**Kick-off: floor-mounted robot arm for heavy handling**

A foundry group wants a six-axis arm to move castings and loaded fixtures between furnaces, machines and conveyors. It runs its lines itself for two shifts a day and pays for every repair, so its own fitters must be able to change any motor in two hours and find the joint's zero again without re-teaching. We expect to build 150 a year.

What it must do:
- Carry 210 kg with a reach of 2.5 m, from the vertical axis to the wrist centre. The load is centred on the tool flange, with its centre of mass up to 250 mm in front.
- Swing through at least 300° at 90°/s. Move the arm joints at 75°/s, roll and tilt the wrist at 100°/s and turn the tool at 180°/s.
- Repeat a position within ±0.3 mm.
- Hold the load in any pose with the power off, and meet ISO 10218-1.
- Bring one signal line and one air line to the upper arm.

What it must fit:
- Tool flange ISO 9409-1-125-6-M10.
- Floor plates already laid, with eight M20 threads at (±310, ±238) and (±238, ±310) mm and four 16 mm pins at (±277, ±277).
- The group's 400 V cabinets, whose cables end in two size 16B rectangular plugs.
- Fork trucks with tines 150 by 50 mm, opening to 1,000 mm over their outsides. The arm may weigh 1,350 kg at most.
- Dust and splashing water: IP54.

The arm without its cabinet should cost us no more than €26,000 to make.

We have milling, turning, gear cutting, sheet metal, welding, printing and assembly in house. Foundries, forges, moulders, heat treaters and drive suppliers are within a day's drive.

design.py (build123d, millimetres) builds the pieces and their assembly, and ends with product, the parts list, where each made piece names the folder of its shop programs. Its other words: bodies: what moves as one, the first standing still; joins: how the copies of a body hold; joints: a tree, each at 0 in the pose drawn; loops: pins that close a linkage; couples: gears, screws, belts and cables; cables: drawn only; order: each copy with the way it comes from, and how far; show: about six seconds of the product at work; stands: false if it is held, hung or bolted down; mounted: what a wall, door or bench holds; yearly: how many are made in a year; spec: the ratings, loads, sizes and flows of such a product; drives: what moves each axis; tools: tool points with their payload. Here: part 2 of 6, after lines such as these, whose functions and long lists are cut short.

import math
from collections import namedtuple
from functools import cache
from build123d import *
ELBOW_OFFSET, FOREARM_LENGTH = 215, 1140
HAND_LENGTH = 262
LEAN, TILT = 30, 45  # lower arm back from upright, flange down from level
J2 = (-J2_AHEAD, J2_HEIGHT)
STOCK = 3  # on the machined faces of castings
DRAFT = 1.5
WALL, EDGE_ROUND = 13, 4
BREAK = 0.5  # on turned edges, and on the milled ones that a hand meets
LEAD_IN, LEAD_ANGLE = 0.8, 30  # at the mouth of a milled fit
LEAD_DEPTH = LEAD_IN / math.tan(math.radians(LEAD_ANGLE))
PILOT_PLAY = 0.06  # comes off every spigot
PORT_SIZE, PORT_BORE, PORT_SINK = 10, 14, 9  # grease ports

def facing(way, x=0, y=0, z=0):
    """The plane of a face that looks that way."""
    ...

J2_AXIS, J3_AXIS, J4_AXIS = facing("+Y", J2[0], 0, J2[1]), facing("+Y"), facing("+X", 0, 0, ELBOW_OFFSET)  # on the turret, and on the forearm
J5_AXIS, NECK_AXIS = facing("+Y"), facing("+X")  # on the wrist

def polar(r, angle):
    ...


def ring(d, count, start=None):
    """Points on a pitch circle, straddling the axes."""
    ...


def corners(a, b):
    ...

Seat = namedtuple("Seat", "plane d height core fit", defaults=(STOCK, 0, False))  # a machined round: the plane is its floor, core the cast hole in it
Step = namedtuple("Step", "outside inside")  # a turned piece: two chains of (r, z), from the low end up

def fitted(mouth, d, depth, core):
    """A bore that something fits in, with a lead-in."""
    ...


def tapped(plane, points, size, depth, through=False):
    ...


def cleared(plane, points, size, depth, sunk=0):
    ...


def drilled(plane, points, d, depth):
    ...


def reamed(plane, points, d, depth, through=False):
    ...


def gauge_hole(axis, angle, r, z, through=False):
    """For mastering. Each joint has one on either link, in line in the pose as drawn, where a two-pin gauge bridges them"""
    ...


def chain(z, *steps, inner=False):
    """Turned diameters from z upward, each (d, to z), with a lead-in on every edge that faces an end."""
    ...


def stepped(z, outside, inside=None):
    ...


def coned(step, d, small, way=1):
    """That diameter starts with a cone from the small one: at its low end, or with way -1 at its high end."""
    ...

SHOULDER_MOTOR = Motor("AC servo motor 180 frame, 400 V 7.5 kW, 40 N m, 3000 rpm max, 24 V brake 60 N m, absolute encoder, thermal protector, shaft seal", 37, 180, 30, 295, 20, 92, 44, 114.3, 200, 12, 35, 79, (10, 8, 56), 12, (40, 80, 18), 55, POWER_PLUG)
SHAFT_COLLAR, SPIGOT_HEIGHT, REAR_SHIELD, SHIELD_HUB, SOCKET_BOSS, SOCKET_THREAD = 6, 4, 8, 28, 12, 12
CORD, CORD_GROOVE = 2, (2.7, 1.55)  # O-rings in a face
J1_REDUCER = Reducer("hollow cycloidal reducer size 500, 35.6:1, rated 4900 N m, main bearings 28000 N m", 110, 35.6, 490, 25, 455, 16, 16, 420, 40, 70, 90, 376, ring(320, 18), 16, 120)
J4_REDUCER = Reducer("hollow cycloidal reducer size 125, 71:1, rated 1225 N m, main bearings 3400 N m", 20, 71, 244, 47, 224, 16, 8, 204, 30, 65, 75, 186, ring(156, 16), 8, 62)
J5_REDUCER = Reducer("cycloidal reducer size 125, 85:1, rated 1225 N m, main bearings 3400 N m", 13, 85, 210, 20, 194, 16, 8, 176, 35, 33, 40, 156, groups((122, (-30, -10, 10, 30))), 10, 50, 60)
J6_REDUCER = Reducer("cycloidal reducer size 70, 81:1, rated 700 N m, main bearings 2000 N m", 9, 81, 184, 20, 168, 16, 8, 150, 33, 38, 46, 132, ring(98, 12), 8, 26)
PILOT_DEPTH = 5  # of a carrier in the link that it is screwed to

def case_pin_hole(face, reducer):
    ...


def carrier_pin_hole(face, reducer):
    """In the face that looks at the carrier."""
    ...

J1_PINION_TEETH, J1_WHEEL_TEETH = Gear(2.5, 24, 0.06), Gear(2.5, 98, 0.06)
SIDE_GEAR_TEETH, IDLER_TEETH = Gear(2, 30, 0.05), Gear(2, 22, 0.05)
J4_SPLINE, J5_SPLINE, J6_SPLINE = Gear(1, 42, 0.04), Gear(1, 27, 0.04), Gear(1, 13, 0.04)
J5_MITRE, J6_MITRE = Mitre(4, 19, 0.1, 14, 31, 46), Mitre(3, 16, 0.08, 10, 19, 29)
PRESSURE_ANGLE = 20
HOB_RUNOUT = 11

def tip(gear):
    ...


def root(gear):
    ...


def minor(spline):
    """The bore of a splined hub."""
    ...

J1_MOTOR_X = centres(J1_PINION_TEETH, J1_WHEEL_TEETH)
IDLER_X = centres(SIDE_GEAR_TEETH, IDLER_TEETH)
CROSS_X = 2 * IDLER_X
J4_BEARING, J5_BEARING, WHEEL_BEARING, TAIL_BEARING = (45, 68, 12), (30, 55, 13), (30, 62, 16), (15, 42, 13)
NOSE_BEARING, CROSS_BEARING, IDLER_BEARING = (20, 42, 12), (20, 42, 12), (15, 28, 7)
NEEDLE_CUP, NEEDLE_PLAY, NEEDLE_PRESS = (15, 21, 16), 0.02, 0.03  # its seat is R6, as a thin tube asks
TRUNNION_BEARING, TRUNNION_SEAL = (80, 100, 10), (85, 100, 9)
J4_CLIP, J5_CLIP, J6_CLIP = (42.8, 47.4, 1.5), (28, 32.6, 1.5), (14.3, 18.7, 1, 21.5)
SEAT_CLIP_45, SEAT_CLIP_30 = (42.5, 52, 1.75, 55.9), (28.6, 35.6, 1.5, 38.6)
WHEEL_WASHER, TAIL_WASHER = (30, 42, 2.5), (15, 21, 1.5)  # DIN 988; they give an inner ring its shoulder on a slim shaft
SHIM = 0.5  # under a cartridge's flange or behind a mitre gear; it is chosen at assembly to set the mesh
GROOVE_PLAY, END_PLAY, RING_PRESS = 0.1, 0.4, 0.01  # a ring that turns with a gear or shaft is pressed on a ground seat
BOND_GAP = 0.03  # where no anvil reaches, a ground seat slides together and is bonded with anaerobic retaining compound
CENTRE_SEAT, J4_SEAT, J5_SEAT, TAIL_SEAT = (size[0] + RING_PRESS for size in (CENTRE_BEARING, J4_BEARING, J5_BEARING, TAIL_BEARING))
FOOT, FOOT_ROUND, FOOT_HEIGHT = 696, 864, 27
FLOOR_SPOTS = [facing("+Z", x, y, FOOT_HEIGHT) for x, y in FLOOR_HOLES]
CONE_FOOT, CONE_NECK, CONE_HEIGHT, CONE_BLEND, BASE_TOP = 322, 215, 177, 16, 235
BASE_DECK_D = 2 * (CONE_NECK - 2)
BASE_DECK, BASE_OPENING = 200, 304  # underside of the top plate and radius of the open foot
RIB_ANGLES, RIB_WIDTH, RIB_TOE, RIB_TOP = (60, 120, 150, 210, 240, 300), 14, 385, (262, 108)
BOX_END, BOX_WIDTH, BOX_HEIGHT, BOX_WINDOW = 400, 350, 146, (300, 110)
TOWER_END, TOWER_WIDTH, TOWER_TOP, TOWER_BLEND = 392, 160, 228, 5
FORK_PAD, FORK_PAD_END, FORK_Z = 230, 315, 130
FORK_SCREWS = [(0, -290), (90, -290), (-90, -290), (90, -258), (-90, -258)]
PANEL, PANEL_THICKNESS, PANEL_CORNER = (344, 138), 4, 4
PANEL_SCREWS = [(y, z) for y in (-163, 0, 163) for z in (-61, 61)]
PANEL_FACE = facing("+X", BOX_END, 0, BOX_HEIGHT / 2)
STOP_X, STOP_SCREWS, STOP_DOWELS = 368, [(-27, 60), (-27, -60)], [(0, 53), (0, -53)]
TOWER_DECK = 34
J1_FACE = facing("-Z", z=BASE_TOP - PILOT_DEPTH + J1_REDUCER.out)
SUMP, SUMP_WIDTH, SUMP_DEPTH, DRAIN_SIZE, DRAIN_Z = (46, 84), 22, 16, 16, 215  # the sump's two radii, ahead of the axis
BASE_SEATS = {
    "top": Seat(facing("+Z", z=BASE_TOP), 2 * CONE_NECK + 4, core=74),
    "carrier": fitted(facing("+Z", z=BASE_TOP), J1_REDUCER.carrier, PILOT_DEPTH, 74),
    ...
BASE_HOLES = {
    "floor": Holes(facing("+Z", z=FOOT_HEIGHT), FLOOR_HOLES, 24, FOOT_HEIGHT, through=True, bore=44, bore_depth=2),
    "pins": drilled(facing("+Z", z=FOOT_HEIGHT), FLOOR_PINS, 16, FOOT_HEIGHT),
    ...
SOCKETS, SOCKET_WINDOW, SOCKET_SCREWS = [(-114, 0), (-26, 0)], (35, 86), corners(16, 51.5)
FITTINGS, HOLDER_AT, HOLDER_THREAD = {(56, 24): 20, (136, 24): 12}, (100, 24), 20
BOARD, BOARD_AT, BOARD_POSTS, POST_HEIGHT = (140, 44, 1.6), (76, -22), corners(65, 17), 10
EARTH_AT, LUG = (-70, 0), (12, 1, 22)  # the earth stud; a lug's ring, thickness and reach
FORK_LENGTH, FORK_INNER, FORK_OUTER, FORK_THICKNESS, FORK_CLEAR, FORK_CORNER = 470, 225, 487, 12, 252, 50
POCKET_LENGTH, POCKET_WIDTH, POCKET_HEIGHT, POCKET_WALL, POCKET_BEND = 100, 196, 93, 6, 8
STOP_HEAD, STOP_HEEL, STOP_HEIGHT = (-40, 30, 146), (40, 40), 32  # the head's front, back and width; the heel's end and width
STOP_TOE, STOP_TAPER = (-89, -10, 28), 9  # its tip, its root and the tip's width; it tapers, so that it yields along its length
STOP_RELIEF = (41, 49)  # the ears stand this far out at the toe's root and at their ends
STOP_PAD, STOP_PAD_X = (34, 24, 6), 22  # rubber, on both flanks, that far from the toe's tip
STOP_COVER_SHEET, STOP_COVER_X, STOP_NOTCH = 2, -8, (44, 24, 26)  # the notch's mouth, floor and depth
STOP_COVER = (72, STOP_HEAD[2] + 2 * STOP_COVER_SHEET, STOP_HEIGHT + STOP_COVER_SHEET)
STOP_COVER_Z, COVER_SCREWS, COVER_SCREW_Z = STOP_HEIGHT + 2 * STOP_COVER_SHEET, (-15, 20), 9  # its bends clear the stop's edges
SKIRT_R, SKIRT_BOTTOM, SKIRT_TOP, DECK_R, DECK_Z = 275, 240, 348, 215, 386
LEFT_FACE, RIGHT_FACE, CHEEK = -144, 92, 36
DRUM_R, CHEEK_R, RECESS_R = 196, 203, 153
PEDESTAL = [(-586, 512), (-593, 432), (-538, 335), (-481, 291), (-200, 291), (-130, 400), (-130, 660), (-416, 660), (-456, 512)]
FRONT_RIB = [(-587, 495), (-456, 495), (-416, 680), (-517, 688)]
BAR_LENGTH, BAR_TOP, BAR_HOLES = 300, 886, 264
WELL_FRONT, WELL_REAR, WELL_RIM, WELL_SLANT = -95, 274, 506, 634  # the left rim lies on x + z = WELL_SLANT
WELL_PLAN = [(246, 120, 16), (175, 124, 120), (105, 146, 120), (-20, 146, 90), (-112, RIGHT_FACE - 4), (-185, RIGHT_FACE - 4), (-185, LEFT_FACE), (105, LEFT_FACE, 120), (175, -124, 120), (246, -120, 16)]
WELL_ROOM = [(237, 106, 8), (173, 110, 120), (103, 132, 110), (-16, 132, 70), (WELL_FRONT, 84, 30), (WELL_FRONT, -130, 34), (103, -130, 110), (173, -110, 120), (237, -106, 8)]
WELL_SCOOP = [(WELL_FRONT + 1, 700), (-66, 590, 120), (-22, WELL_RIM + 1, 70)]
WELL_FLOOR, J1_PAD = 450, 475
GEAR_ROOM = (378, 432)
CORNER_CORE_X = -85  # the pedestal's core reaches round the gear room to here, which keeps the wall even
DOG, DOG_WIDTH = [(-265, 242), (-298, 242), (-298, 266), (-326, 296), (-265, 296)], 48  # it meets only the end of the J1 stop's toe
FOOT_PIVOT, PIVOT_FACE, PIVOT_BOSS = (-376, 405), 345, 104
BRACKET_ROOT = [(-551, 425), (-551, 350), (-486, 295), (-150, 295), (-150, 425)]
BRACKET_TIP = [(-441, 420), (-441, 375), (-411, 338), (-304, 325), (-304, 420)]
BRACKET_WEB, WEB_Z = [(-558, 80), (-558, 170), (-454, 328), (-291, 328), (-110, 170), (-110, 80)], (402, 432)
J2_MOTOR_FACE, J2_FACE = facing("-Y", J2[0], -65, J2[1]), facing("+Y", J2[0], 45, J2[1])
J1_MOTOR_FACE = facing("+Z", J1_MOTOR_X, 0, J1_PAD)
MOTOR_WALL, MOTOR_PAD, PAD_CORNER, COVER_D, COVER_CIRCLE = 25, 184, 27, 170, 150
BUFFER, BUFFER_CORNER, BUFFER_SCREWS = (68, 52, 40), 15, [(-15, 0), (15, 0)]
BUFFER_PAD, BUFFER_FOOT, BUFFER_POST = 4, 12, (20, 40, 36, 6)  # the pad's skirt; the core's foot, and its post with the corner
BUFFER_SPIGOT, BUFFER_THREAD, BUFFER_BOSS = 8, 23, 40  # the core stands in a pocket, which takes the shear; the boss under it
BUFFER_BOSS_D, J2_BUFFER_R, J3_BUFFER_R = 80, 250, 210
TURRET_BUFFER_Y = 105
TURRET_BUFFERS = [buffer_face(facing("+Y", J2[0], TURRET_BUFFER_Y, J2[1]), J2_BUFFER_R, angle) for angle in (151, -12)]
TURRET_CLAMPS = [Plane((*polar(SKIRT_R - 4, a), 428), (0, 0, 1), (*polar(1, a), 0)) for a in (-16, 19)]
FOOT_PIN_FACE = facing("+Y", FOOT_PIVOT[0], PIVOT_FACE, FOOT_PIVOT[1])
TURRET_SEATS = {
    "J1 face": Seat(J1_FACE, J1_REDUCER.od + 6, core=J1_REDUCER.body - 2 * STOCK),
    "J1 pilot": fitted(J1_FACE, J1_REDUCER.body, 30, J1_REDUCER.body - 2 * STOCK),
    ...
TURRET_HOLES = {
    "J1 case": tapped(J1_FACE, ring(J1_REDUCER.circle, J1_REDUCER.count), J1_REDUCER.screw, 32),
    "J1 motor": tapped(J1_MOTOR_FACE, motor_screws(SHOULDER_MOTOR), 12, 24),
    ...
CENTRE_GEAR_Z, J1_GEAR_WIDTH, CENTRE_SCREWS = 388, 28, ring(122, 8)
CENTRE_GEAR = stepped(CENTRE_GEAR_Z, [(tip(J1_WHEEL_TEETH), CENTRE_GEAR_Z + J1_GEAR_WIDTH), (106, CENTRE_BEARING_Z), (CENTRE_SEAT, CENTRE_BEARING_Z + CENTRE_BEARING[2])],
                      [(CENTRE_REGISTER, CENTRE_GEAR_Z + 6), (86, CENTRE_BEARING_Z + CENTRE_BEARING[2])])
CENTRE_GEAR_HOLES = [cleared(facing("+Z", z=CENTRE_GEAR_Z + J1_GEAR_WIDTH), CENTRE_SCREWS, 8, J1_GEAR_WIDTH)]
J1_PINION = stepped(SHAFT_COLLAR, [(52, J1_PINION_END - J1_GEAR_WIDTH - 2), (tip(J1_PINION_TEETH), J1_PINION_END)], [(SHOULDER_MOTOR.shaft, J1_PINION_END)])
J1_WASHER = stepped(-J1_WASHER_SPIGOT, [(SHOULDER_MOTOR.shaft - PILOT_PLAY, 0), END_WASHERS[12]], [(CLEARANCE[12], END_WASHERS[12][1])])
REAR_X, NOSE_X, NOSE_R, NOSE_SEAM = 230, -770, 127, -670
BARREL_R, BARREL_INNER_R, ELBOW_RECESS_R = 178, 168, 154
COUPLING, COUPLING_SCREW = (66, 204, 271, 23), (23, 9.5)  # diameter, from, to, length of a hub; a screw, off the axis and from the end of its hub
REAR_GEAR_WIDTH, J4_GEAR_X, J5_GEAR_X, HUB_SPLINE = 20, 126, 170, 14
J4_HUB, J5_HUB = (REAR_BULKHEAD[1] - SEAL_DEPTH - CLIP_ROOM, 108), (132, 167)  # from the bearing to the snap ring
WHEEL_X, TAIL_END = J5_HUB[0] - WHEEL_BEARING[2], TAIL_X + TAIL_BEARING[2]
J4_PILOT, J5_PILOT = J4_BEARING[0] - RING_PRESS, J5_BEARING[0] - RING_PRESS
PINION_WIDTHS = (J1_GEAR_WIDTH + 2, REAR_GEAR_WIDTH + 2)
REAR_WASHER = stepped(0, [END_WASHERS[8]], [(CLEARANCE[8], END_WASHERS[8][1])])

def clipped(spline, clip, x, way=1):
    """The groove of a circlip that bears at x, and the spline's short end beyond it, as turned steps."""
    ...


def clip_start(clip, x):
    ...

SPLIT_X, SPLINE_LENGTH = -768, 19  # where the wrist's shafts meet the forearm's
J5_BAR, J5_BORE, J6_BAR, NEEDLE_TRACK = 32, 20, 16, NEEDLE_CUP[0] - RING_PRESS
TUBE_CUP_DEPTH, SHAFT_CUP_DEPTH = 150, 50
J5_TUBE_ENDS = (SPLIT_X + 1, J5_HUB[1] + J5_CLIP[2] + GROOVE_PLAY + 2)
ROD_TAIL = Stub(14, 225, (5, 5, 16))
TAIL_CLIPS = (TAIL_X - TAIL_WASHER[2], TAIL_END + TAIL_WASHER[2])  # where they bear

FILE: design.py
def cup_bores(depth):
    """From a tube's end to a needle cup, each (d, depth): drilled clear of it, reamed for it, and drilled ahead of the reamer."""
    return [(NEEDLE_CUP[1] + 0.5, depth - NEEDLE_CUP[2] - 2), (NEEDLE_CUP[1] - NEEDLE_PRESS, depth + 2), (NEEDLE_CUP[1] - 0.5, depth + 4)]


def cup_end(end, depth):
    """Those bores as the last steps of a tube that ends there."""
    sizes, depths = zip(*cup_bores(depth)[::-1])
    return [(d, end - z) for d, z in zip((J5_BORE, *sizes), (*depths, 0))]


J5_TUBE = coned(stepped(SPLIT_X + 1, [
    (tip(J5_SPLINE), SPLIT_X + 1 + SPLINE_LENGTH), (root(J5_SPLINE), SPLIT_X + 1 + SPLINE_LENGTH + HOB_RUNOUT),
    (J5_BAR, WHEEL_X - WHEEL_WASHER[2]), (J5_SEAT, J5_HUB[1] - HUB_SPLINE - HOB_RUNOUT), (root(J5_SPLINE), J5_HUB[1] - HUB_SPLINE), (tip(J5_SPLINE), J5_HUB[1]),
    *clipped(J5_SPLINE, J5_CLIP, J5_HUB[1])], [*((d, J5_TUBE_ENDS[0] + z) for d, z in cup_bores(TUBE_CUP_DEPTH)), *cup_end(J5_TUBE_ENDS[1], TUBE_CUP_DEPTH)]), tip(J5_SPLINE), 26)
J6_ROD = stepped(SPLIT_X + 1, [
    (tip(J6_SPLINE), SPLIT_X + 1 + SPLINE_LENGTH), (root(J6_SPLINE), SPLIT_X + 1 + SPLINE_LENGTH + HOB_RUNOUT),
    (NEEDLE_TRACK, TAIL_CLIPS[0] - J6_CLIP[2] - GROOVE_PLAY), (J6_CLIP[0], TAIL_CLIPS[0]), (TAIL_SEAT, TAIL_CLIPS[1]), (J6_CLIP[0], TAIL_CLIPS[1] + J6_CLIP[2] + GROOVE_PLAY),
    (NEEDLE_TRACK, COUPLING[1] - 2), (ROD_TAIL.shaft, ROD_TAIL.shaft_length)])
J6_ROD = coned(coned(J6_ROD, tip(J6_SPLINE), 12), NEEDLE_TRACK, ROD_TAIL.shaft, -1)
SLEEVE_HALF = 1 + SPLINE_LENGTH + HOB_RUNOUT
J5_SLEEVE_END, J6_SLEEVE_END = 1 + SPLINE_LENGTH, SLEEVE_HALF - 2  # bonded to the wrist's shafts, the sleeves slide on the forearm's, one after the other
J5_SLEEVE = stepped(-SLEEVE_HALF, [(38, J5_SLEEVE_END)], [(minor(J5_SPLINE), J5_SLEEVE_END)])
J6_SLEEVE = stepped(-SLEEVE_HALF, [(19.4, J6_SLEEVE_END)], [(minor(J6_SPLINE), J6_SLEEVE_END)])

# ---------------------------------------------------------------- wrist body: origin at the wrist centre
NECK_R, NECK_FLANGE, NECK_END, NECK_FLANGE_D = (53, 65), 280, 295, 180
CROSS_R, J5_CONE, J5_Y, NECK_BLEND = 55, (25, 58), 95, 8
TRUNNION_Y, TRUNNION_END, TRUNNION_D = -64, -88, 91
CARTRIDGE_D, CARTRIDGE_SCREWS, COLLAR_D, COLLAR_X, COLLAR_PILOT = 56, ring(69, 4), 96, 262, 10
COLLAR_FLANGE, COLLAR_CIRCLE = 124, 109  # the neck cartridge's flange is also the wrist's pilot in the J4 carrier
COLLAR_SCREWS = ring(COLLAR_CIRCLE, 4)
J5_FACE, TRUNNION_FACE, NECK_FACE = facing("+Y", y=J5_Y), facing("-Y", y=TRUNNION_END), facing("+X", NECK_END)
WRIST_SEATS = {
    "J5 face": Seat(J5_FACE, J5_REDUCER.od + 4, core=170),
    "J5 pilot": fitted(J5_FACE, J5_REDUCER.body, 36, 170),
    "trunnion end": Seat(TRUNNION_FACE, 96, core=50),
    "cartridge": fitted(TRUNNION_FACE, CARTRIDGE_D, 40, 50),
    "neck face": Seat(NECK_FACE, NECK_FLANGE_D + 4, core=90),
    "collar": fitted(NECK_FACE, COLLAR_D, NECK_END - COLLAR_X, 90),
}
TRUNNION_STEPS = [(TRUNNION_BEARING[0], TRUNNION_BEARING[2]), (TRUNNION_SEAL[0], TRUNNION_Y - TRUNNION_END)]  # diameter, depth from the end
TRUNNION_EDGES = [(TRUNNION_BEARING[0], 0), (TRUNNION_SEAL[0], TRUNNION_BEARING[2])]  # which lead the bearing and the lip on
NECK_SPOT = 132  # the flange's screw seat is cut in to this diameter, where it runs out in the neck's fillet
WRIST_RIMS = {"J5 face": (J5_FACE, J5_REDUCER.od), "trunnion": (facing("-Y", y=TRUNNION_Y), 2 * CROSS_R),
              "neck face": (NECK_FACE, NECK_FLANGE_D), "screw seat": (facing("-X", NECK_FLANGE), NECK_FLANGE_D)}
WRIST_HOLES = {
    "J5 case": tapped(J5_FACE, ring(J5_REDUCER.circle, J5_REDUCER.count), J5_REDUCER.screw, 18),
    "cartridge": tapped(TRUNNION_FACE, CARTRIDGE_SCREWS, 5, 12),
    "neck": cleared(NECK_FACE, J4_REDUCER.bolts, J4_REDUCER.bolt, NECK_END - NECK_FLANGE),
    "collar": tapped(NECK_FACE, COLLAR_SCREWS, 5, 13),
    "port": tapped(facing("-Z", z=-CROSS_R), [(0, 0)], PORT_SIZE, 14, True),
    "vent": tapped(facing("-Z", 215, 0, -62), [(0, 0)], PORT_SIZE, 13, True),
    "J4 pin": carrier_pin_hole(NECK_FACE, J4_REDUCER),
    "J5 pin": case_pin_hole(J5_FACE, J5_REDUCER),
    "J4 gauge": gauge_hole(NECK_AXIS, 270, NECK_FLANGE_D / 2, (NECK_FLANGE + NECK_END) / 2),
    "J5 gauge": gauge_hole(J5_AXIS, 0, J5_REDUCER.od / 2, 72),
}

# wrist drive, along each shaft from the apex of its mitre pair
J5_MITRE_END, J6_MITRE_END, J5_MITRE_SPLINE = 85, 43, (49, 64)
J6_MITRE_SHOULDER = J6_MITRE_END - CROSS_BEARING[2]
WRIST_SPLIT = SPLIT_X + FOREARM_LENGTH
NECK_BEARING_X = (J5_MITRE_END, NECK_END + COLLAR_PILOT - J5_BEARING[2])
NECK_CARTRIDGE = stepped(J5_MITRE_END, [(70, COLLAR_X + 1.5), (COLLAR_D - PILOT_PLAY, NECK_END + SHIM), (COLLAR_FLANGE - PILOT_PLAY, NECK_END + COLLAR_PILOT)],
                         [(J5_BEARING[1], J5_MITRE_END + J5_BEARING[2]), (50, NECK_BEARING_X[1]), (J5_BEARING[1], NECK_END + COLLAR_PILOT)])
COLLAR_FACE = facing("+Z", z=NECK_END + COLLAR_PILOT)
NECK_CARTRIDGE_HOLES = [cleared(COLLAR_FACE, COLLAR_SCREWS, 5, COLLAR_PILOT - SHIM, 5.5), tapped(COLLAR_FACE, ring(COLLAR_CIRCLE, 2, 0), 5, COLLAR_PILOT - SHIM, True)]  # two threads jack it out
NECK_SHIM, CROSS_SHIM = (COLLAR_D + 0.5, COLLAR_FLANGE - 1), (CARTRIDGE_D + 0.5, TRUNNION_SEAL[0] - 1)
NOSE_BEARING_X = J5_MITRE.front + SHIM


def mitre_seat(play=0):
    """Snap ring's groove, spline and run-out for a J5 mitre gear; then comes its ground pilot."""
    return [*clipped(J5_SPLINE, J5_CLIP, J5_MITRE_SPLINE[0] - play, -1), (tip(J5_SPLINE), J5_MITRE_SPLINE[1]), (root(J5_SPLINE), J5_MITRE_SPLINE[1] + HOB_RUNOUT)]


J5_SHAFT = stepped(clip_start(J5_CLIP, J5_MITRE_SPLINE[0]), [
    *mitre_seat(), (J5_SEAT, J5_MITRE_END + J5_BEARING[2]), (35, NECK_BEARING_X[1]), (J5_SEAT, NECK_END + COLLAR_PILOT),
    (SEAT_CLIP_30[0], NECK_END + COLLAR_PILOT + SEAT_CLIP_30[2] + GROOVE_PLAY), (J5_BEARING[0] - 0.2, WRIST_SPLIT - SLEEVE_HALF),
    (root(J5_SPLINE), WRIST_SPLIT - 1 - SPLINE_LENGTH), (tip(J5_SPLINE), WRIST_SPLIT - 1)], cup_end(WRIST_SPLIT - 1, SHAFT_CUP_DEPTH))
SHAFT_CUP_X = WRIST_SPLIT - 1 - SHAFT_CUP_DEPTH
J6_SHAFT = stepped(clip_start(J6_CLIP, J6_MITRE.front), [
    *clipped(J6_SPLINE, J6_CLIP, J6_MITRE.front, -1), (tip(J6_SPLINE), J6_MITRE_END - HOB_RUNOUT), (root(J6_SPLINE), J6_MITRE_END),
    (J6_BAR, SHAFT_CUP_X - 6), (NEEDLE_TRACK, WRIST_SPLIT - SLEEVE_HALF), (root(J6_SPLINE), WRIST_SPLIT - 1 - SPLINE_LENGTH), (tip(J6_SPLINE), WRIST_SPLIT - 1)])
CROSS_END, SIDE_GEAR_Z = 94, (101, 119)
CROSS_SHAFT = stepped(clip_start(J6_CLIP, J6_MITRE.front), [*clipped(J6_SPLINE, J6_CLIP, J6_MITRE.front, -1), (tip(J6_SPLINE), SIDE_GEAR_Z[1]), *clipped(J6_SPLINE, J6_CLIP, SIDE_GEAR_Z[1])])
CROSS_CARTRIDGE = stepped(33, [(49, 39), (CARTRIDGE_D - PILOT_PLAY, SHIM - TRUNNION_END), (TRUNNION_SEAL[0], CROSS_END)], [(CROSS_BEARING[1], J6_MITRE_END), (37, CROSS_END - CROSS_BEARING[2]), (CROSS_BEARING[1], CROSS_END)])
CROSS_CARTRIDGE_HOLES = [cleared(facing("+Z", z=CROSS_END), CARTRIDGE_SCREWS, 5, CROSS_END + TRUNNION_END - SHIM)]
SIDE_GEAR = stepped(CROSS_END - CROSS_BEARING[2], [(CROSS_BEARING[0] + RING_PRESS, CROSS_END), (26, SIDE_GEAR_Z[0]), (tip(SIDE_GEAR_TEETH), SIDE_GEAR_Z[1])], [(minor(J6_SPLINE), SIDE_GEAR_Z[1])])
IDLER_BORE = IDLER_BEARING[1] - RING_PRESS
IDLER = stepped(SIDE_GEAR_Z[0], [(tip(IDLER_TEETH), SIDE_GEAR_Z[1])], [(IDLER_BORE, SIDE_GEAR_Z[0] + IDLER_BEARING[2]), (25, SIDE_GEAR_Z[1] - IDLER_BEARING[2]), (IDLER_BORE, SIDE_GEAR_Z[1])])
# The axle has no step. At J6's peak both teeth put 1,920 N on it: 58 MPa of bending, and 65 at the edge of a fit that still holds 73 when warm.
IDLER_HEAD, IDLER_PRESS, IDLER_DEPTH = 18, 0.04, 17
IDLER_AXLE_D = IDLER_BEARING[0] - 0.02  # f6: the inner rings stand still and slide on by hand, so that no press bears on the balls
IDLER_AXLE = stepped(SIDE_GEAR_Z[0] - 2.2, [(IDLER_HEAD, SIDE_GEAR_Z[0] - 0.2), (IDLER_AXLE_D, SIDE_GEAR_Z[1] + IDLER_DEPTH - 0.5)])


def mitre_rim(mitre):
    """Where the blank is widest."""
    return mitre.module * (mitre.teeth / 2 - 1 / math.sqrt(2))


def mitre_blank(mitre, hub, bore):
    """The turned blank of a mitre gear: tip, front and back cones, with its hub and bore."""
    r, m = mitre.module * mitre.teeth / 2, mitre.module / math.sqrt(2)
    inner = 1 - mitre.width / (r * math.sqrt(2))
    cones = [(inner * (r + m), inner * (r - m)), (r + m, r - m), (2 * r - mitre.back, mitre.back)]
    hub = [(hub[0][0] / 2, mitre.back), *(p for p in chain(mitre.back, *hub) if p[1] > mitre.back + BREAK)]
    return Step(cones + hub, [cones[0], (2 * r * inner - mitre.front, mitre.front), *chain(mitre.front, *bore, inner=True)])


J5_MITRE_BLANK = mitre_blank(J5_MITRE, [(47, J5_MITRE_END - 2), (38, J5_MITRE_END)],
                             [(NOSE_BEARING[1] + BOND_GAP, NOSE_BEARING_X + NOSE_BEARING[2]), (37, J5_MITRE_SPLINE[0]), (minor(J5_SPLINE), J5_MITRE_SPLINE[1]), (J5_PILOT, J5_MITRE_END)])
J6_MITRE_BLANK = mitre_blank(J6_MITRE, [(25, J6_MITRE_SHOULDER), (CROSS_BEARING[0] + RING_PRESS, J6_MITRE_END)], [(minor(J6_SPLINE), J6_MITRE_END)])

# ---------------------------------------------------------------- tilting housing, side plate, cover and flange
LOBE_R, LOBE_WAIST, CASE_Y, OVAL_THICKNESS = 67, 62, (-66, -131), 8
HAND_CONE, HAND_BOSS_R, J6_X = [(22, 77), (50, 112), (92, 130)], 37, 188
BRIDGE_X, BRIDGE_END, BRIDGE_CORNER = (112, 172), 120, 6
HAND_PAD = (96, 134, 176, 222, 54)  # under the scale: radius, x from and to, angle and span
CASE_FACE, CASE_FLOOR, J6_FACE = facing("-Y", y=CASE_Y[1]), facing("-Y", y=TRUNNION_END), facing("+X", J6_X)
BRIDGE_FACE = facing("+Y", 151, BRIDGE_END)
OVAL_SCREWS = [(x, s * z) for x, z in ((-35, 49), (IDLER_X, 52), (CROSS_X + 35, 49)) for s in (1, -1)]
OVAL_DOWELS = [(-60, 0), (CROSS_X + 60, 0)]
BRIDGE_SCREWS, BRIDGE_DOWELS = corners(10, 35) + corners(10, 79), [(0, -57), (0, 57)]  # by friction they hold 3,100 N m; J5's peak asks 2,100 here
CASE_DEPTH = TRUNNION_END - CASE_Y[1]
HAND_SEATS = {
    "inner gear": Seat(CASE_FLOOR, 106, CASE_DEPTH + STOCK, 94),
    "outer gear": Seat(facing("-Y", CROSS_X, TRUNNION_END), 106, CASE_DEPTH + STOCK, 50),
    "idler": Seat(facing("-Y", IDLER_X, TRUNNION_END), 72, CASE_DEPTH + STOCK),
    "trunnion": fitted(CASE_FLOOR, TRUNNION_BEARING[1], TRUNNION_BEARING[2] + 1 + TRUNNION_SEAL[2], 92),
    "cartridge": fitted(facing("-Y", CROSS_X, TRUNNION_END), CARTRIDGE_D, 52, 50),
    "J6 face": Seat(J6_FACE, J6_REDUCER.od + 4, core=144),
    "J6 pilot": fitted(J6_FACE, J6_REDUCER.body, 35, 144),
}
HAND_HOLES = {
    "cover": tapped(CASE_FACE, OVAL_SCREWS, 5, 12),
    "cover dowels": reamed(CASE_FACE, OVAL_DOWELS, 4, 8),
    "cartridge": tapped(facing("-Y", CROSS_X, TRUNNION_END), CARTRIDGE_SCREWS, 5, 12),
    "J6 case": tapped(J6_FACE, ring(J6_REDUCER.circle, J6_REDUCER.count), J6_REDUCER.screw, 17),
    "side plate": tapped(BRIDGE_FACE, BRIDGE_SCREWS, 10, 17),
    "side dowels": reamed(BRIDGE_FACE, BRIDGE_DOWELS, 8, 13),
    "port": tapped(facing("+Z", 142, 62, J6_REDUCER.od / 2 + 1), [(0, 0)], PORT_SIZE, 13, True),
    "vent": tapped(facing("+Z", IDLER_X, -110, LOBE_WAIST), [(0, 0)], PORT_SIZE, 14)._replace(depth=28),
    "J6 pin": case_pin_hole(J6_FACE, J6_REDUCER),
    "J6 gauge": gauge_hole(NECK_AXIS, 180, J6_REDUCER.od / 2, J6_X - 8),
}
# the side plate has z along J5 and x away from the flange
SIDE_R, SIDE_Z, SIDE_FOOT, SIDE_STEP, SIDE_ROUND, SIDE_POCKET = 92, (130, 160), 139, 130, 10, (26, 11)
J5_CARRIER_Y = J5_Y + J5_REDUCER.out
SIDE_SEAT, SIDE_FOOT_FACE = facing("+Z", z=SIDE_Z[1] - SIDE_POCKET[1]), facing("+Z", -BRIDGE_FACE.origin.X, 0, SIDE_FOOT)
SIDE_HOLES = [
    cleared(SIDE_SEAT, J5_REDUCER.bolts, J5_REDUCER.bolt, SIDE_Z[1] - SIDE_POCKET[1] - J5_CARRIER_Y),
    cleared(SIDE_FOOT_FACE, BRIDGE_SCREWS, 10, SIDE_FOOT - BRIDGE_END, 8),
    reamed(SIDE_FOOT_FACE, BRIDGE_DOWELS, 8, SIDE_FOOT - BRIDGE_END, True),
    carrier_pin_hole(facing("-Z", z=J5_CARRIER_Y), J5_REDUCER),
    gauge_hole(Plane.XY, TILT, SIDE_R, 143)]
# the oval cover has z outward from the wrist centre
OVAL_Z, IDLER_BOSS = (-CASE_Y[1], OVAL_THICKNESS - CASE_Y[1]), [(IDLER_HEAD, SIDE_GEAR_Z[1]), (36, SIDE_GEAR_Z[1] + 1)]
OVAL_HOLES = [
    cleared(facing("+Z", z=OVAL_Z[1]), OVAL_SCREWS, 5, OVAL_THICKNESS, 5),
    reamed(facing("-Z", z=OVAL_Z[0]), OVAL_DOWELS, 4, 4)]
IDLER_SEAT = Seat(facing("-Z", IDLER_X, 0, SIDE_GEAR_Z[1] + IDLER_DEPTH), IDLER_AXLE_D - IDLER_PRESS, IDLER_DEPTH)
# tool flange to ISO 9409-1-125-6-M10
FLANGE_THICKNESS = HAND_LENGTH - J6_X - J6_REDUCER.out
FLANGE_COLLAR = 156
TOOL_FLANGE = stepped(-PILOT_DEPTH, [(FLANGE_COLLAR, 0), (142, FLANGE_THICKNESS - 6), (160, FLANGE_THICKNESS)], [(J6_REDUCER.carrier, 0), (40, FLANGE_THICKNESS - 8), (80, FLANGE_THICKNESS)])
TOOL_FACE = facing("+Z", z=FLANGE_THICKNESS)
TOOL_FLANGE_HOLES = [
    cleared(TOOL_FACE, J6_REDUCER.bolts, J6_REDUCER.bolt, FLANGE_THICKNESS, 11),
    tapped(TOOL_FACE, ring(125, 6), 10, 18),
    reamed(TOOL_FACE, ring(125, 1, 0), 10, 12),
    carrier_pin_hole(facing("-Z"), J6_REDUCER),
    gauge_hole(Plane.XY, 180, 71, 10)]

# scales, which bring each joint near enough to its mastering place for the gauge to go in
MARK, MARK_TICKS, MARK_TICK = (76, 18, 1.5), [-20, -10, 0, 10, 20], (0.3, 10)
MARK_RADII = {"Shoulder": CHEEK_R, "Elbow": BARREL_R - 1.5, "Nose": NOSE_R, "Wrist": J5_REDUCER.od / 2, "Hand": HAND_PAD[0]}
BASE_MARK_Z = 132


# ================================================================ features, used inside a BuildPart
BOTTOM = (Align.CENTER, Align.CENTER, Align.MIN)


def outline(points, plane=Plane.XY):
    """A polygon as a face; a third number rounds that corner."""
    face = Face(Wire.make_polygon([p[:2] for p in points]))
    for x, y, *radius in points:
        if radius:
            face = face.fillet_2d(radius[0], [face.vertices().sort_by_distance((x, y, 0))[0]])
    return plane.location * face


def side_plane(y):
    """Sketches in x and z."""
    return Plane.XZ.offset(-y)


def box_outline(x0, x1, y0, y1, r=0):
    return [(x, y, r) if r else (x, y) for x, y in ((x0, y0), (x1, y0), (x1, y1), (x0, y1))]


def slab(points, z0, z1, mode=Mode.ADD):
    return extrude(outline(points, Plane.XY.offset(z0)), z1 - z0, (0, 0, 1), mode=mode)


def across(points, y0, y1, mode=Mode.ADD):
    return extrude(outline(points, side_plane(y0)), y1 - y0, (0, 1, 0), mode=mode)


def spun(points, plane=Plane.XY, mode=Mode.ADD):
    """An outline of (r, z) revolved about the plane's normal."""
    return revolve(plane.location * outline(list(dict.fromkeys(points)), Plane.XZ), Axis(plane.origin, plane.z_dir), mode=mode)


def turn(step, plane=Plane.XY):
    return spun(step.outside + step.inside[::-1], plane)


def rod(plane, d, z0, z1, mode=Mode.ADD):
    with Locations(plane.offset(z0)):
        return Cylinder(d / 2, z1 - z0, align=BOTTOM, mode=mode)


def cord_groove(bore, way, z=0):
    """For an O-ring in the face at z; it is sunk that way."""
    r = (bore + CORD) / 2
    spun(box_outline(r - CORD_GROOVE[0] / 2, r + CORD_GROOVE[0] / 2, z, z + way * CORD_GROOVE[1]), mode=Mode.SUBTRACT)


def motor_cord(motor):
    return round(motor.spigot) + 6


def lead_slope(height):
    """How far a lead-in stands back from its wall, at that height over its mouth."""
    return LEAD_IN * (1 + height / LEAD_DEPTH)


def machine(seats):
    for seat in seats.values():
        r, top = seat.d / 2, seat.height + 1
        wall = [(r, seat.height - LEAD_DEPTH), (r + lead_slope(1), top)] if seat.fit else [(r, top)]
        spun([(0, 0), (r, 0), *wall, (0, top)], seat.plane, Mode.SUBTRACT)


def break_rim(face, d, outside=True):
    """Breaks a round edge of that face: the rim of a boss, or the mouth of a pocket."""
    r, way = d / 2, BREAK if outside else -BREAK
    spun([(r - 2 * way, BREAK), (r + way, BREAK), (r + way, -2 * BREAK)], face, Mode.SUBTRACT)


def break_outline(piece, face):
    """Breaks the outer edge of the piece's largest face in that plane."""
    flats = [flat for flat in piece.faces().filter_by(face) if face.contains(flat.center(), 0.01)]
    chamfer(max(flats, key=lambda flat: flat.area).outer_wire().edges(), BREAK)


def buffer_outline(inset):
    with BuildSketch() as plan:
        RectangleRounded(BUFFER[0] - 2 * inset, BUFFER[1] - 2 * inset, BUFFER_CORNER - inset)
    return plan.face()


def buffer_pockets(faces):
    for face in faces:
        extrude(face.location * buffer_outline(BUFFER_PAD), BUFFER_SPIGOT, -face.z_dir, mode=Mode.SUBTRACT)
        extrude(face.location * buffer_outline(BUFFER_PAD - LEAD_IN), LEAD_DEPTH, -face.z_dir, taper=LEAD_ANGLE, mode=Mode.SUBTRACT)


def hole_section(h):
    """Half a hole in (r, z), from just above its face; blind ones end in the drill's point."""
    steps = [(h.bore, h.bore_depth)] * bool(h.bore) + [(h.tap, h.tap_depth + h.through)] * bool(h.tap)
    if not (h.tap and h.through):
        steps.append((h.d, h.depth + h.through))
    points, z = [(0, 0.5)], 0.5
    for d, depth in steps:
        points += [(d / 2, z), (d / 2, -depth)]
        z = -depth - (0.3 * (d - h.tap) if h.tap and d == h.bore else 0)
    return points + [(0, z if h.through else z - 0.3 * h.d)]


def drill(holes):
    for h in holes.values() if isinstance(holes, dict) else holes:
        bit = Solid.revolve(outline(hole_section(h), Plane.XZ), 360, Axis.Z)
        with Locations(*spots(h)):
            add(bit, mode=Mode.SUBTRACT)


def spots(h, sunk=0):
    return [h.plane.location * Pos(x, y, -sunk) for x, y in h.points]


def flank_angle(gear, r, teeth=None):
    """Half the angle that a tooth spans at radius r."""
    teeth = teeth or gear.teeth
    pitch_r = gear.module * teeth / 2
    involute = lambda radius: (lambda a: math.tan(a) - a)(math.acos(min(1, pitch_r * math.cos(math.radians(PRESSURE_ANGLE)) / radius)))
    return math.degrees((math.pi * gear.module / 2 - gear.backlash) / (2 * pitch_r) + involute(pitch_r) - involute(r))


def flank_radii(gear, foot, head, count):
    """Where a flank is set out: closer together near the base circle, where the involute bends most."""
    start = max(foot / 2, gear.module * gear.teeth / 2 * math.cos(math.radians(PRESSURE_ANGLE)))
    return [start + (head / 2 - start) * (k / (count - 1)) ** 1.4 for k in range(count)]

def teeth_outline(gear, foot, head):
    """Involute teeth between two diameters, one of them on +x; under the base circle their flanks are radial."""
    edges, radii, pitch = [], flank_radii(gear, foot, head, 3), 360 / gear.teeth
    for k in range(gear.teeth):
        up, down = ([polar(r, k * pitch + side * flank_angle(gear, r)) for r in (foot / 2, *radii)] for side in (-1, 1))
        edges += [Edge.make_three_point_arc(*up[1:]), Edge.make_line(up[3], down[3]), Edge.make_three_point_arc(*down[:0:-1]),
                  Edge.make_line(down[0], polar(foot / 2, (k + 1) * pitch - flank_angle(gear, foot / 2)))]
        edges += [Edge.make_line(*flank[:2]) for flank in (up, down) if radii[0] > foot / 2]
    return Wire(edges)


def hob(gear, z0, z1):
    waste = Face(Wire.make_circle(tip(gear) / 2 + 1), [teeth_outline(gear, root(gear) + 0.02, tip(gear) + 0.4)])
    extrude(Pos(0, 0, z0) * waste, z1 - z0, (0, 0, 1), mode=Mode.SUBTRACT)


def spline_hole(spline):
    """The broach's outline. Its flanks follow the shaft's involute, with 0.06 of play in all."""
    foot, loose = minor(spline) - 0.2, spline._replace(backlash=-0.02)
    radii = sorted({foot / 2, *flank_radii(spline, foot, tip(spline) + 0.3, 5 if spline.teeth < 30 else 4)})
    return [polar(r, 360 * k / spline.teeth + side * flank_angle(loose, r)) for k in range(spline.teeth) for side in (-1, 1) for r in radii[::-side]]


def keyway_depth(motor):
    """From the axis to the floor of the hub's keyway, DIN 6885."""
    return motor.shaft / 2 + {5: 2.3, 6: 2.8, 10: 3.3}[motor.key[0]]


def keyway(motor, z0, z1):
    slab(box_outline(0, keyway_depth(motor), -motor.key[0] / 2, motor.key[0] / 2), z0, z1, Mode.SUBTRACT)


def mitre_gap(mitre, steps=3):
    """One side of a tooth gap on the back cone, root first: (across, above the pitch cone)."""
    teeth = mitre.teeth * math.sqrt(2)
    r = mitre.module * teeth / 2
    heights = [mitre.module * h for h in (-1.2, -0.65, -0.2, 0.2, 0.6, 1.1)]
    return [((r + h) * math.sin(a := math.radians(180 / teeth - flank_angle(mitre, r + h, teeth))), (r + h) * math.cos(a) - r) for h in heights]


def cut_mitre_teeth(mitre):
    """Straight teeth that run to the apex; one tooth stands on +x."""
    r, half = mitre.module * mitre.teeth / 2, mitre_gap(mitre)
    section = [*half, (half[-1][0], half[-1][1] + 2), (-half[-1][0], half[-1][1] + 2), *((-u, w) for u, w in half[::-1])]
    ends = [Wire.make_polygon([(f * (r + w / math.sqrt(2)), f * u, f * (r - w / math.sqrt(2))) for u, w in section]) for f in (0.95 - mitre.width / (r * math.sqrt(2)), 1.05)]
    gap = Solid.make_loft(ends, ruled=True)
    with PolarLocations(0, mitre.teeth, 180 / mitre.teeth):
        add(gap, mode=Mode.SUBTRACT)


# ================================================================ base
def tapered(x0, x1, half, z0, z1, r):
    """A block with draft and rounded edges."""
    lean = (z1 - z0) * math.tan(math.radians(DRAFT))
    with BuildPart() as block:
        loft([outline(box_outline(x0 + k, x1 - k, -half + k, half - k, r + 2), Plane.XY.offset(z)) for k, z in ((0, z0), (lean, z1))], ruled=True)
        fillet(block.faces().sort_by(Axis.Z)[-1].edges(), r)
    return block.part


def cone_radius(z):
    return CONE_FOOT + (CONE_NECK - CONE_FOOT) * (z - FOOT_HEIGHT) / (CONE_HEIGHT - FOOT_HEIGHT)


BASE_MARK = Plane((-cone_radius(BASE_MARK_Z), 0, BASE_MARK_Z), (0, 1, 0), (FOOT_HEIGHT - CONE_HEIGHT, 0, CONE_FOOT - CONE_NECK)).offset(0.8)


@cache
def base_skin():
    with BuildPart() as skin:
        with BuildSketch(Plane.XY.offset(-STOCK)):
            Rectangle(FOOT, FOOT)
            Circle(FOOT_ROUND / 2, mode=Mode.INTERSECT)
        extrude(amount=FOOT_HEIGHT + STOCK, taper=DRAFT)
        spun([(0, 10), (CONE_FOOT + 12, 10), (CONE_NECK, CONE_HEIGHT, 30), (BASE_DECK_D / 2, BASE_TOP + STOCK), (0, BASE_TOP + STOCK)])
        fillet(skin.edges(Select.NEW), CONE_BLEND)
        for angle in RIB_ANGLES:
            turned = Plane(Rot(0, 0, angle))
            loft([outline([(RIB_TOP[0] - 20, -w / 2), (end, -w / 2, w / 2 - 1), (end, w / 2, w / 2 - 1), (RIB_TOP[0] - 20, w / 2)], turned.offset(z))
                  for end, w, z in ((RIB_TOE + 8, RIB_WIDTH + 3, FOOT_HEIGHT - 2), (RIB_TOP[0], RIB_WIDTH - 2, RIB_TOP[1]))], ruled=True)
        add(tapered(100, BOX_END + 30, BOX_WIDTH / 2 + 3, -STOCK, BOX_HEIGHT, 6))
        add(tapered(100, TOWER_END + 2, TOWER_WIDTH / 2 + 2, BOX_HEIGHT - 10, TOWER_TOP + STOCK, 5))
        fillet([edge for edge in skin.edges(Select.NEW) if abs(edge.center().Z - BOX_HEIGHT) < 0.01], TOWER_BLEND)
        add(tapered(-FORK_PAD_END - 3, FORK_PAD_END + 3, FORK_PAD / 2, 12, FORK_Z + STOCK, 3).rotate(Axis.Z, 90))
        loft([outline(box_outline(-MARK[0] / 2 - k, MARK[0] / 2 + k, -MARK[1] / 2 - k, MARK[1] / 2 + k), BASE_MARK.offset(-k)) for k in (8, 0)], ruled=True)
    return skin.part


@cache
def base_room():
    """The core: the open foot, the way to the connector box, and the hollows under tower and fork pads."""
    with BuildPart() as room:
        spun([(0, -STOCK), (BASE_OPENING, -STOCK), (BASE_OPENING, FOOT_HEIGHT + 2), (CONE_NECK - WALL - 3, CONE_HEIGHT - 2, 20), (CONE_NECK - WALL - 4, BASE_DECK - STOCK, 8),
              (37, BASE_DECK - STOCK), (37, BASE_TOP + STOCK), (0, BASE_TOP + STOCK)])
        slab(box_outline(100, BOX_END - 18, WALL - BOX_WIDTH / 2, BOX_WIDTH / 2 - WALL, 10), WALL, BOX_HEIGHT - WALL)
        slab(box_outline(120, TOWER_END - WALL, WALL - TOWER_WIDTH / 2, TOWER_WIDTH / 2 - WALL, 10), 100, TOWER_TOP - TOWER_DECK)
        slab(box_outline(WALL - FORK_PAD / 2, FORK_PAD / 2 - WALL, WALL + 2 - FORK_PAD_END, FORK_PAD_END - WALL - 2, 10), FOOT_HEIGHT + 4, FORK_Z - 36)
        extrude(outline(box_outline(-BOX_WINDOW[0] / 2, BOX_WINDOW[0] / 2, -BOX_WINDOW[1] / 2, BOX_WINDOW[1] / 2, 10), PANEL_FACE.offset(-30)), 32, (1, 0, 0))
        slab(box_outline(BOX_END, BOX_END + 50, -BOX_WIDTH / 2 - 10, BOX_WIDTH / 2 + 10), -STOCK, BOX_HEIGHT + 5)
    return room.part


FORK_SEAT_R, STOP_SEAT_X = 249, 268


def sump_outline():
    with BuildSketch(BASE_SEATS["carrier"].plane) as sump:
        with Locations((-sum(SUMP) / 2, 0)):
            SlotOverall(SUMP[1] - SUMP[0], SUMP_WIDTH)
    return sump.sketch.face()


@cache
def make_base():
    with BuildPart() as base:
        add(base_skin())
        add(base_room(), mode=Mode.SUBTRACT)
        split(bisect_by=Plane.XY)
        chamfer(base.faces().sort_by(Axis.Z)[0].edges(), BREAK)
        with BuildSketch(Plane.XY.offset(FORK_Z)):
            Rectangle(FORK_PAD + 4, 2 * FORK_PAD_END + 10)
            Circle(FORK_SEAT_R, mode=Mode.SUBTRACT)
        extrude(amount=STOCK + 1, mode=Mode.SUBTRACT)
        slab(box_outline(STOP_SEAT_X, BOX_END, -TOWER_WIDTH, TOWER_WIDTH), TOWER_TOP, TOWER_TOP + STOCK + 1, Mode.SUBTRACT)
        machine(BASE_SEATS)
        break_rim(BASE_SEATS["top"].plane, BASE_DECK_D)
        extrude(sump_outline(), SUMP_DEPTH, (0, 0, -1), mode=Mode.SUBTRACT)
        for face in FLOOR_SPOTS:
            break_rim(face, BASE_HOLES["floor"].bore, outside=False)
        drill(BASE_HOLES)
    return base.part


PANEL_TOP = facing("+Z", z=PANEL_THICKNESS)
PANEL_HOLES = [
    cleared(PANEL_TOP, PANEL_SCREWS, 6, PANEL_THICKNESS),
    tapped(PANEL_TOP, [(x + u, y + v) for x, y in SOCKETS for u, v in SOCKET_SCREWS], 4, PANEL_THICKNESS, True),
    tapped(PANEL_TOP, [(BOARD_AT[0] + u, BOARD_AT[1] + v) for u, v in BOARD_POSTS], 3, PANEL_THICKNESS, True),
    tapped(PANEL_TOP, [EARTH_AT], 6, PANEL_THICKNESS, True),
    *(drilled(PANEL_TOP, [at], d + 0.5, PANEL_THICKNESS) for at, d in {**FITTINGS, HOLDER_AT: HOLDER_THREAD}.items())]


@cache
def make_connector_panel():
    """It is bedded in a bead of sealant"""
    with BuildPart() as panel:
        with BuildSketch():
            RectangleRounded(*PANEL, PANEL_CORNER)
            with Locations(*SOCKETS):
                RectangleRounded(*SOCKET_WINDOW, 2, mode=Mode.SUBTRACT)
        extrude(amount=PANEL_THICKNESS)
        break_outline(panel, PANEL_TOP)
        drill(PANEL_HOLES)
    return panel.part


@cache
def make_brake_board():
    with BuildPart() as board:
        with BuildSketch():
            Rectangle(*BOARD[:2])
            with Locations(*BOARD_POSTS):
                Circle(1.6, mode=Mode.SUBTRACT)
        extrude(amount=BOARD[2])
    return board.part


def fork_outline():
    with BuildSketch() as plate:
        half = FORK_LENGTH / 2
        add(outline([(-half, -FORK_OUTER), (half, -FORK_OUTER), (half, -FORK_INNER, FORK_CORNER), (-half, -FORK_INNER, FORK_CORNER)]))
        Circle(FORK_CLEAR, mode=Mode.SUBTRACT)
    return plate.face()


FORK_HOLES = [cleared(facing("+Z", z=FORK_THICKNESS), FORK_SCREWS, 16, FORK_THICKNESS)]


@cache
def make_fork_plate():
    with BuildPart() as plate:
        extrude(fork_outline(), FORK_THICKNESS, (0, 0, 1))
        chamfer(plate.edges().filter_by(Plane.XY), BREAK)
        drill(FORK_HOLES)
    return plate.part


def channel(length, width, height, wall, bend):
    """A bent U, open downward, its web on z = 0."""
    with BuildPart() as u:
        for k, mode in ((0, Mode.ADD), (wall, Mode.SUBTRACT)):
            y, r = width / 2 - k, bend + wall - k
            extrude(outline([(-y, -height), (y, -height), (y, -k, r), (-y, -k, r)], Plane.YZ), length / 2, both=True, mode=mode)
    return u.part


@cache
def make_fork_pocket():
    return channel(POCKET_LENGTH, POCKET_WIDTH, POCKET_HEIGHT, POCKET_WALL, POCKET_BEND)


STOP_TOP = facing("+Z", z=STOP_HEIGHT)
STOP_HOLES = [cleared(STOP_TOP, STOP_SCREWS, 10, STOP_HEIGHT, 11), drilled(STOP_TOP, STOP_DOWELS, 20.5, STOP_HEIGHT)]
STOP_SIDES = [tapped(facing(way, 0, side * STOP_HEAD[2] / 2, COVER_SCREW_Z), [(x, 0) for x in COVER_SCREWS], 5, 10) for way, side in (("+Y", 1), ("-Y", -1))]


def stop_outline():
    (front, back, width), (heel, heel_width), (toe, foot, toe_width) = STOP_HEAD, STOP_HEEL, STOP_TOE
    half = [(toe, toe_width / 2, 4), (foot, toe_width / 2 + (foot - toe) * math.tan(math.radians(STOP_TAPER)), 7), (foot, STOP_RELIEF[0], 7), (front, STOP_RELIEF[1], 4),
            (front, width / 2, 4), (back, width / 2, 4), (back, heel_width / 2, 7), (heel, heel_width / 2, 2)]
    return outline([(u, -v, r) for u, v, r in half] + half[::-1])


@cache
def make_j1_stop():
    """At full speed the soft toe bends by 30 at 130 to 180 kN, and so takes the swing's 4.3 kJ; the stop is then replaced. Its hardened dowels see 490 MPa."""
    with BuildPart() as stop:
        extrude(stop_outline(), STOP_HEIGHT, (0, 0, 1))
        drill(STOP_HOLES + STOP_SIDES)
    return stop.part


@cache
def make_stop_pad():
    with BuildPart() as pad:
        Box(*STOP_PAD, align=BOTTOM)
    return pad.part


def stop_notch():
    """It leaves the toe in view."""
    (mouth, floor, depth), x = STOP_NOTCH, -STOP_COVER[0] / 2
    return [(x - 1, -mouth / 2), (x, -mouth / 2), (x + depth, -floor / 2, 3), (x + depth, floor / 2, 3), (x, mouth / 2), (x - 1, mouth / 2)]


@cache
def make_stop_cover():
    with BuildPart() as cover:
        add(channel(*STOP_COVER, STOP_COVER_SHEET, STOP_COVER_SHEET))
        slab(stop_notch(), -STOP_COVER_SHEET, 0, Mode.SUBTRACT)
        drill([cleared(facing("+Y", -STOP_COVER_X, STOP_COVER[1] / 2, COVER_SCREW_Z - STOP_COVER_Z), STOP_SIDES[0].points, 5, STOP_COVER[1])])
    return cover.part


# ================================================================ turret
def well_outline(points, rear):
    """The well in plan: its straight sides, closed by an arc about J1."""
    with BuildSketch() as plan:
        Polygon(*(p[:2] for p in points), (rear + 40, 0), align=None)
        with BuildLine():
            ThreePointArc(points[0][:2], (rear, 0), points[-1][:2])
            Polyline(points[-1][:2], (rear + 60, points[-1][1]), (rear + 60, points[0][1]), points[0][:2])
        make_face(mode=Mode.SUBTRACT)
        for x, y, *r in points:
            if r:
                fillet(plan.vertices().sort_by_distance((x, y, 0))[0], r[0])
    return plan.face()


@cache
def skirt():
    with BuildPart() as part:
        spun([(0, SKIRT_BOTTOM), (SKIRT_R, SKIRT_BOTTOM, 4), (SKIRT_R, SKIRT_TOP, 14), (DECK_R, DECK_Z, 30), (0, DECK_Z)])
        rod(Plane.XY, 286, DECK_Z - 10, WELL_FLOOR + STOCK)
    return part.part


@cache
def well():
    with BuildPart() as part:
        extrude(Pos(0, 0, SKIRT_TOP - 20) * well_outline(WELL_PLAN, WELL_REAR), 520, (0, 0, 1))
        across([(WELL_SLANT - 900, 900), (WELL_SLANT - WELL_RIM, WELL_RIM, 110), (300, WELL_RIM), (300, 900)], -200, 200, Mode.SUBTRACT)
        across([(WELL_SCOOP[0][0], 900), *WELL_SCOOP, (200, WELL_RIM + 1), (200, 900)], 60, 200, Mode.SUBTRACT)
        top = [edge for face in part.faces() if face.normal_at().Z > 0.3 for edge in face.edges()]
        fillet([e for e in top if sum(e.is_same(other) for other in top) == 1 and e.center().X > WELL_FRONT and abs(e.center().Y - 60) > 1], EDGE_ROUND)
    return part.part


@cache
def cheek():
    """A flange of the shoulder drum, with its front rib and its tapped bar; y from 0 to CHEEK."""
    with BuildPart() as part:
        rod(J2_AXIS, 2 * CHEEK_R, 0, CHEEK)
        across(FRONT_RIB, 0, CHEEK)
        with BuildSketch(Plane((J2[0], CHEEK / 2, J2[1] + 60))):
            RectangleRounded(BAR_LENGTH, CHEEK, CHEEK / 2 - 2)
        extrude(amount=BAR_TOP - J2[1] - 60)
    return part.part


def bracket_loft(inset, y1):
    """The balancer's bracket between the turret's face and y1."""
    def section(y):
        f = (y - RIGHT_FACE) / (PIVOT_FACE - 12 - RIGHT_FACE)
        face = outline([(a[0] + f * (b[0] - a[0]), a[1] + f * (b[1] - a[1])) for a, b in zip(BRACKET_ROOT, BRACKET_TIP)])
        face = Face(face.outer_wire().offset_2d(-inset, Kind.INTERSECTION)) if inset else face
        return side_plane(y).location * face.fillet_2d(12, face.vertices())
    return loft([section(RIGHT_FACE - 4 - inset), section(y1)], ruled=True)


@cache
def turret_hollow():
    """The room in pedestal and bracket, with its core window below."""
    with BuildPart() as room:
        extrude(Face(outline(PEDESTAL, side_plane(LEFT_FACE + WALL)).outer_wire().offset_2d(-WALL, Kind.INTERSECTION)), RIGHT_FACE - LEFT_FACE - 2 * WALL, (0, 1, 0))
        bracket_loft(WALL + 1, PIVOT_FACE - 62)
        rod(FOOT_PIN_FACE, PIVOT_BOSS - 2 * WALL - 2, -270, -52)
        slab(box_outline(-445, -345, -85, 45, 30), 280, 320)
        slab(box_outline(-150, 0, -200, 400), 200, 700, Mode.SUBTRACT)
        slab(box_outline(-200, WELL_FRONT - WALL, LEFT_FACE + WALL, RIGHT_FACE - WALL - 8, 8), WELL_FLOOR + STOCK, J2[1] - 60)
        slab(box_outline(-200, CORNER_CORE_X, LEFT_FACE + WALL, RIGHT_FACE - WALL - 8, 8), DECK_Z, GEAR_ROOM[1])
        rod(J2_AXIS, 2 * DRUM_R + 8, -200, 200, Mode.SUBTRACT)
        add(skirt(), mode=Mode.SUBTRACT)
    return room.part


@cache
def turret_casting():
    with BuildPart() as turret:
        add(skirt())
        rod(J2_AXIS, 2 * DRUM_R, LEFT_FACE, RIGHT_FACE)
        across([(*p, 14) if 0 < k < 4 else p for k, p in enumerate(PEDESTAL)], LEFT_FACE, RIGHT_FACE)
        with Locations((0, LEFT_FACE, 0), (0, RIGHT_FACE - CHEEK, 0)):
            add(cheek())
        rim = turret.faces().filter_by(Plane.XZ).sort_by(Axis.Y)[0].outer_wire().edges()
        fillet([edge for edge in rim if edge.center().X < J2[0] and edge.center().Z < J2[1]], EDGE_ROUND)
        middle = (LEFT_FACE + RIGHT_FACE) / 2
        across([*FRONT_RIB[:3], (FRONT_RIB[3][0] + 7, FRONT_RIB[3][1])], middle - CHEEK / 2, middle + CHEEK / 2)
        add(well())
        bracket_loft(0, PIVOT_FACE - 12)
        slab([(*p, 14) if 0 < k < 4 else p for k, p in enumerate(BRACKET_WEB)], *WEB_Z)
        rod(FOOT_PIN_FACE, PIVOT_BOSS, RIGHT_FACE - 6 - PIVOT_FACE, STOCK)
        across(DOG, -DOG_WIDTH / 2, DOG_WIDTH / 2)
        # cores
        extrude(Pos(0, 0, WELL_FLOOR + STOCK) * well_outline(WELL_ROOM, WELL_REAR - 14), 450, (0, 0, 1), mode=Mode.SUBTRACT)
        with BuildSketch(J1_MOTOR_FACE.offset(STOCK)):
            RectangleRounded(MOTOR_PAD, MOTOR_PAD, PAD_CORNER)
            with Locations((-J1_MOTOR_X, 0)):
                Circle(COVER_D / 2 + 3, mode=Mode.SUBTRACT)
        extrude(amount=WELL_FLOOR - J1_PAD - 2)
        for face in TURRET_BUFFERS:
            rod(face, BUFFER_BOSS_D, RIGHT_FACE - CHEEK - TURRET_BUFFER_Y, STOCK)
        lobe = outline(box_outline(-BUFFER_BOSS_D / 2, BUFFER_BOSS_D / 2, 0, J2_BUFFER_R - DRUM_R + 6), TURRET_BUFFERS[1].offset(-5))
        extrude(lobe, TURRET_BUFFER_Y - 5 - RIGHT_FACE + CHEEK, (0, -1, 0))
        add(turret_hollow(), mode=Mode.SUBTRACT)
        mount, inner, pilot = J1_FACE.origin.Z - STOCK, SKIRT_R - WALL, J1_REDUCER.body / 2
        spun([(0, SKIRT_BOTTOM), (inner, SKIRT_BOTTOM), (inner, mount, 6), (pilot - STOCK, mount), (pilot - STOCK, mount + 26), (pilot + STOCK, mount + 32),
              (pilot + STOCK, DECK_Z - 18, 6), (130, DECK_Z - 18), (130, GEAR_ROOM[1], 6), (59.5, GEAR_ROOM[1]), (59.5, WELL_FLOOR + 10), (0, WELL_FLOOR + 10)], mode=Mode.SUBTRACT)
        extrude(Pos(0, 0, GEAR_ROOM[0]) * well_outline([p for p in WELL_ROOM if p[0] > 100][:3] + [(20, 124), (20, -124)] + WELL_ROOM[-3:], WELL_REAR - 14), GEAR_ROOM[1] - GEAR_ROOM[0] - 2, (0, 0, 1), mode=Mode.SUBTRACT)
        rod(J1_MOTOR_FACE, 108, DECK_Z - 22 - J1_PAD, 10, Mode.SUBTRACT)
        floor, seat = J2_MOTOR_FACE.origin.Y, J2_FACE.origin.Y + STOCK
        spun([(0, LEFT_FACE), (RECESS_R + 8, LEFT_FACE), (RECESS_R, LEFT_FACE + 8), (RECESS_R - 3, floor - STOCK, 4), (54, floor - STOCK), (54, floor + MOTOR_WALL), (180, floor + MOTOR_WALL, 10),
              (180, seat - 38, 10), (152, seat - 38), (152, seat), (184, seat), (184, RIGHT_FACE + 2), (0, RIGHT_FACE + 2)], J2_AXIS, Mode.SUBTRACT)
        rod(FOOT_PIN_FACE, 39, -60, 10, Mode.SUBTRACT)
        for face in TURRET_CLAMPS:
            rod(face, 42, 0, 10, Mode.SUBTRACT)
    return turret.part


@cache
def make_turret():
    with BuildPart() as turret:
        add(turret_casting())
        machine(TURRET_SEATS)
        buffer_pockets(TURRET_BUFFERS)
        with BuildSketch(J1_MOTOR_FACE):
            RectangleRounded(MOTOR_PAD + 1, MOTOR_PAD + 1, PAD_CORNER)
        extrude(amount=STOCK + 1, mode=Mode.SUBTRACT)
        drill(TURRET_HOLES)
    return turret.part


def turned_piece(step, holes=()):
    with BuildPart() as piece:
        turn(step)
        drill(holes)
    return piece.part


def pinion(step, gear, width, motor):
    end = step.outside[-1][1]
    with BuildPart() as piece:
        turn(step)
        hob(gear, end - width, end)
        keyway(motor, SHAFT_COLLAR, end if motor is SHOULDER_MOTOR else motor.shaft_length + 1)
    return piece.part


@cache
def make_j1_pinion():
    return pinion(J1_PINION, J1_PINION_TEETH, PINION_WIDTHS[0], SHOULDER_MOTOR)


@cache
def make_shaft_washer_m12():
    return turned_piece(J1_WASHER)


@cache
def make_shaft_washer_m8():
    return turned_piece(REAR_WASHER)


@cache
def make_centre_gear():
    with BuildPart() as gear:
        turn(CENTRE_GEAR)
        hob(J1_WHEEL_TEETH, CENTRE_GEAR_Z, CENTRE_GEAR_Z + J1_GEAR_WIDTH)
        drill(CENTRE_GEAR_HOLES)
    return gear.part
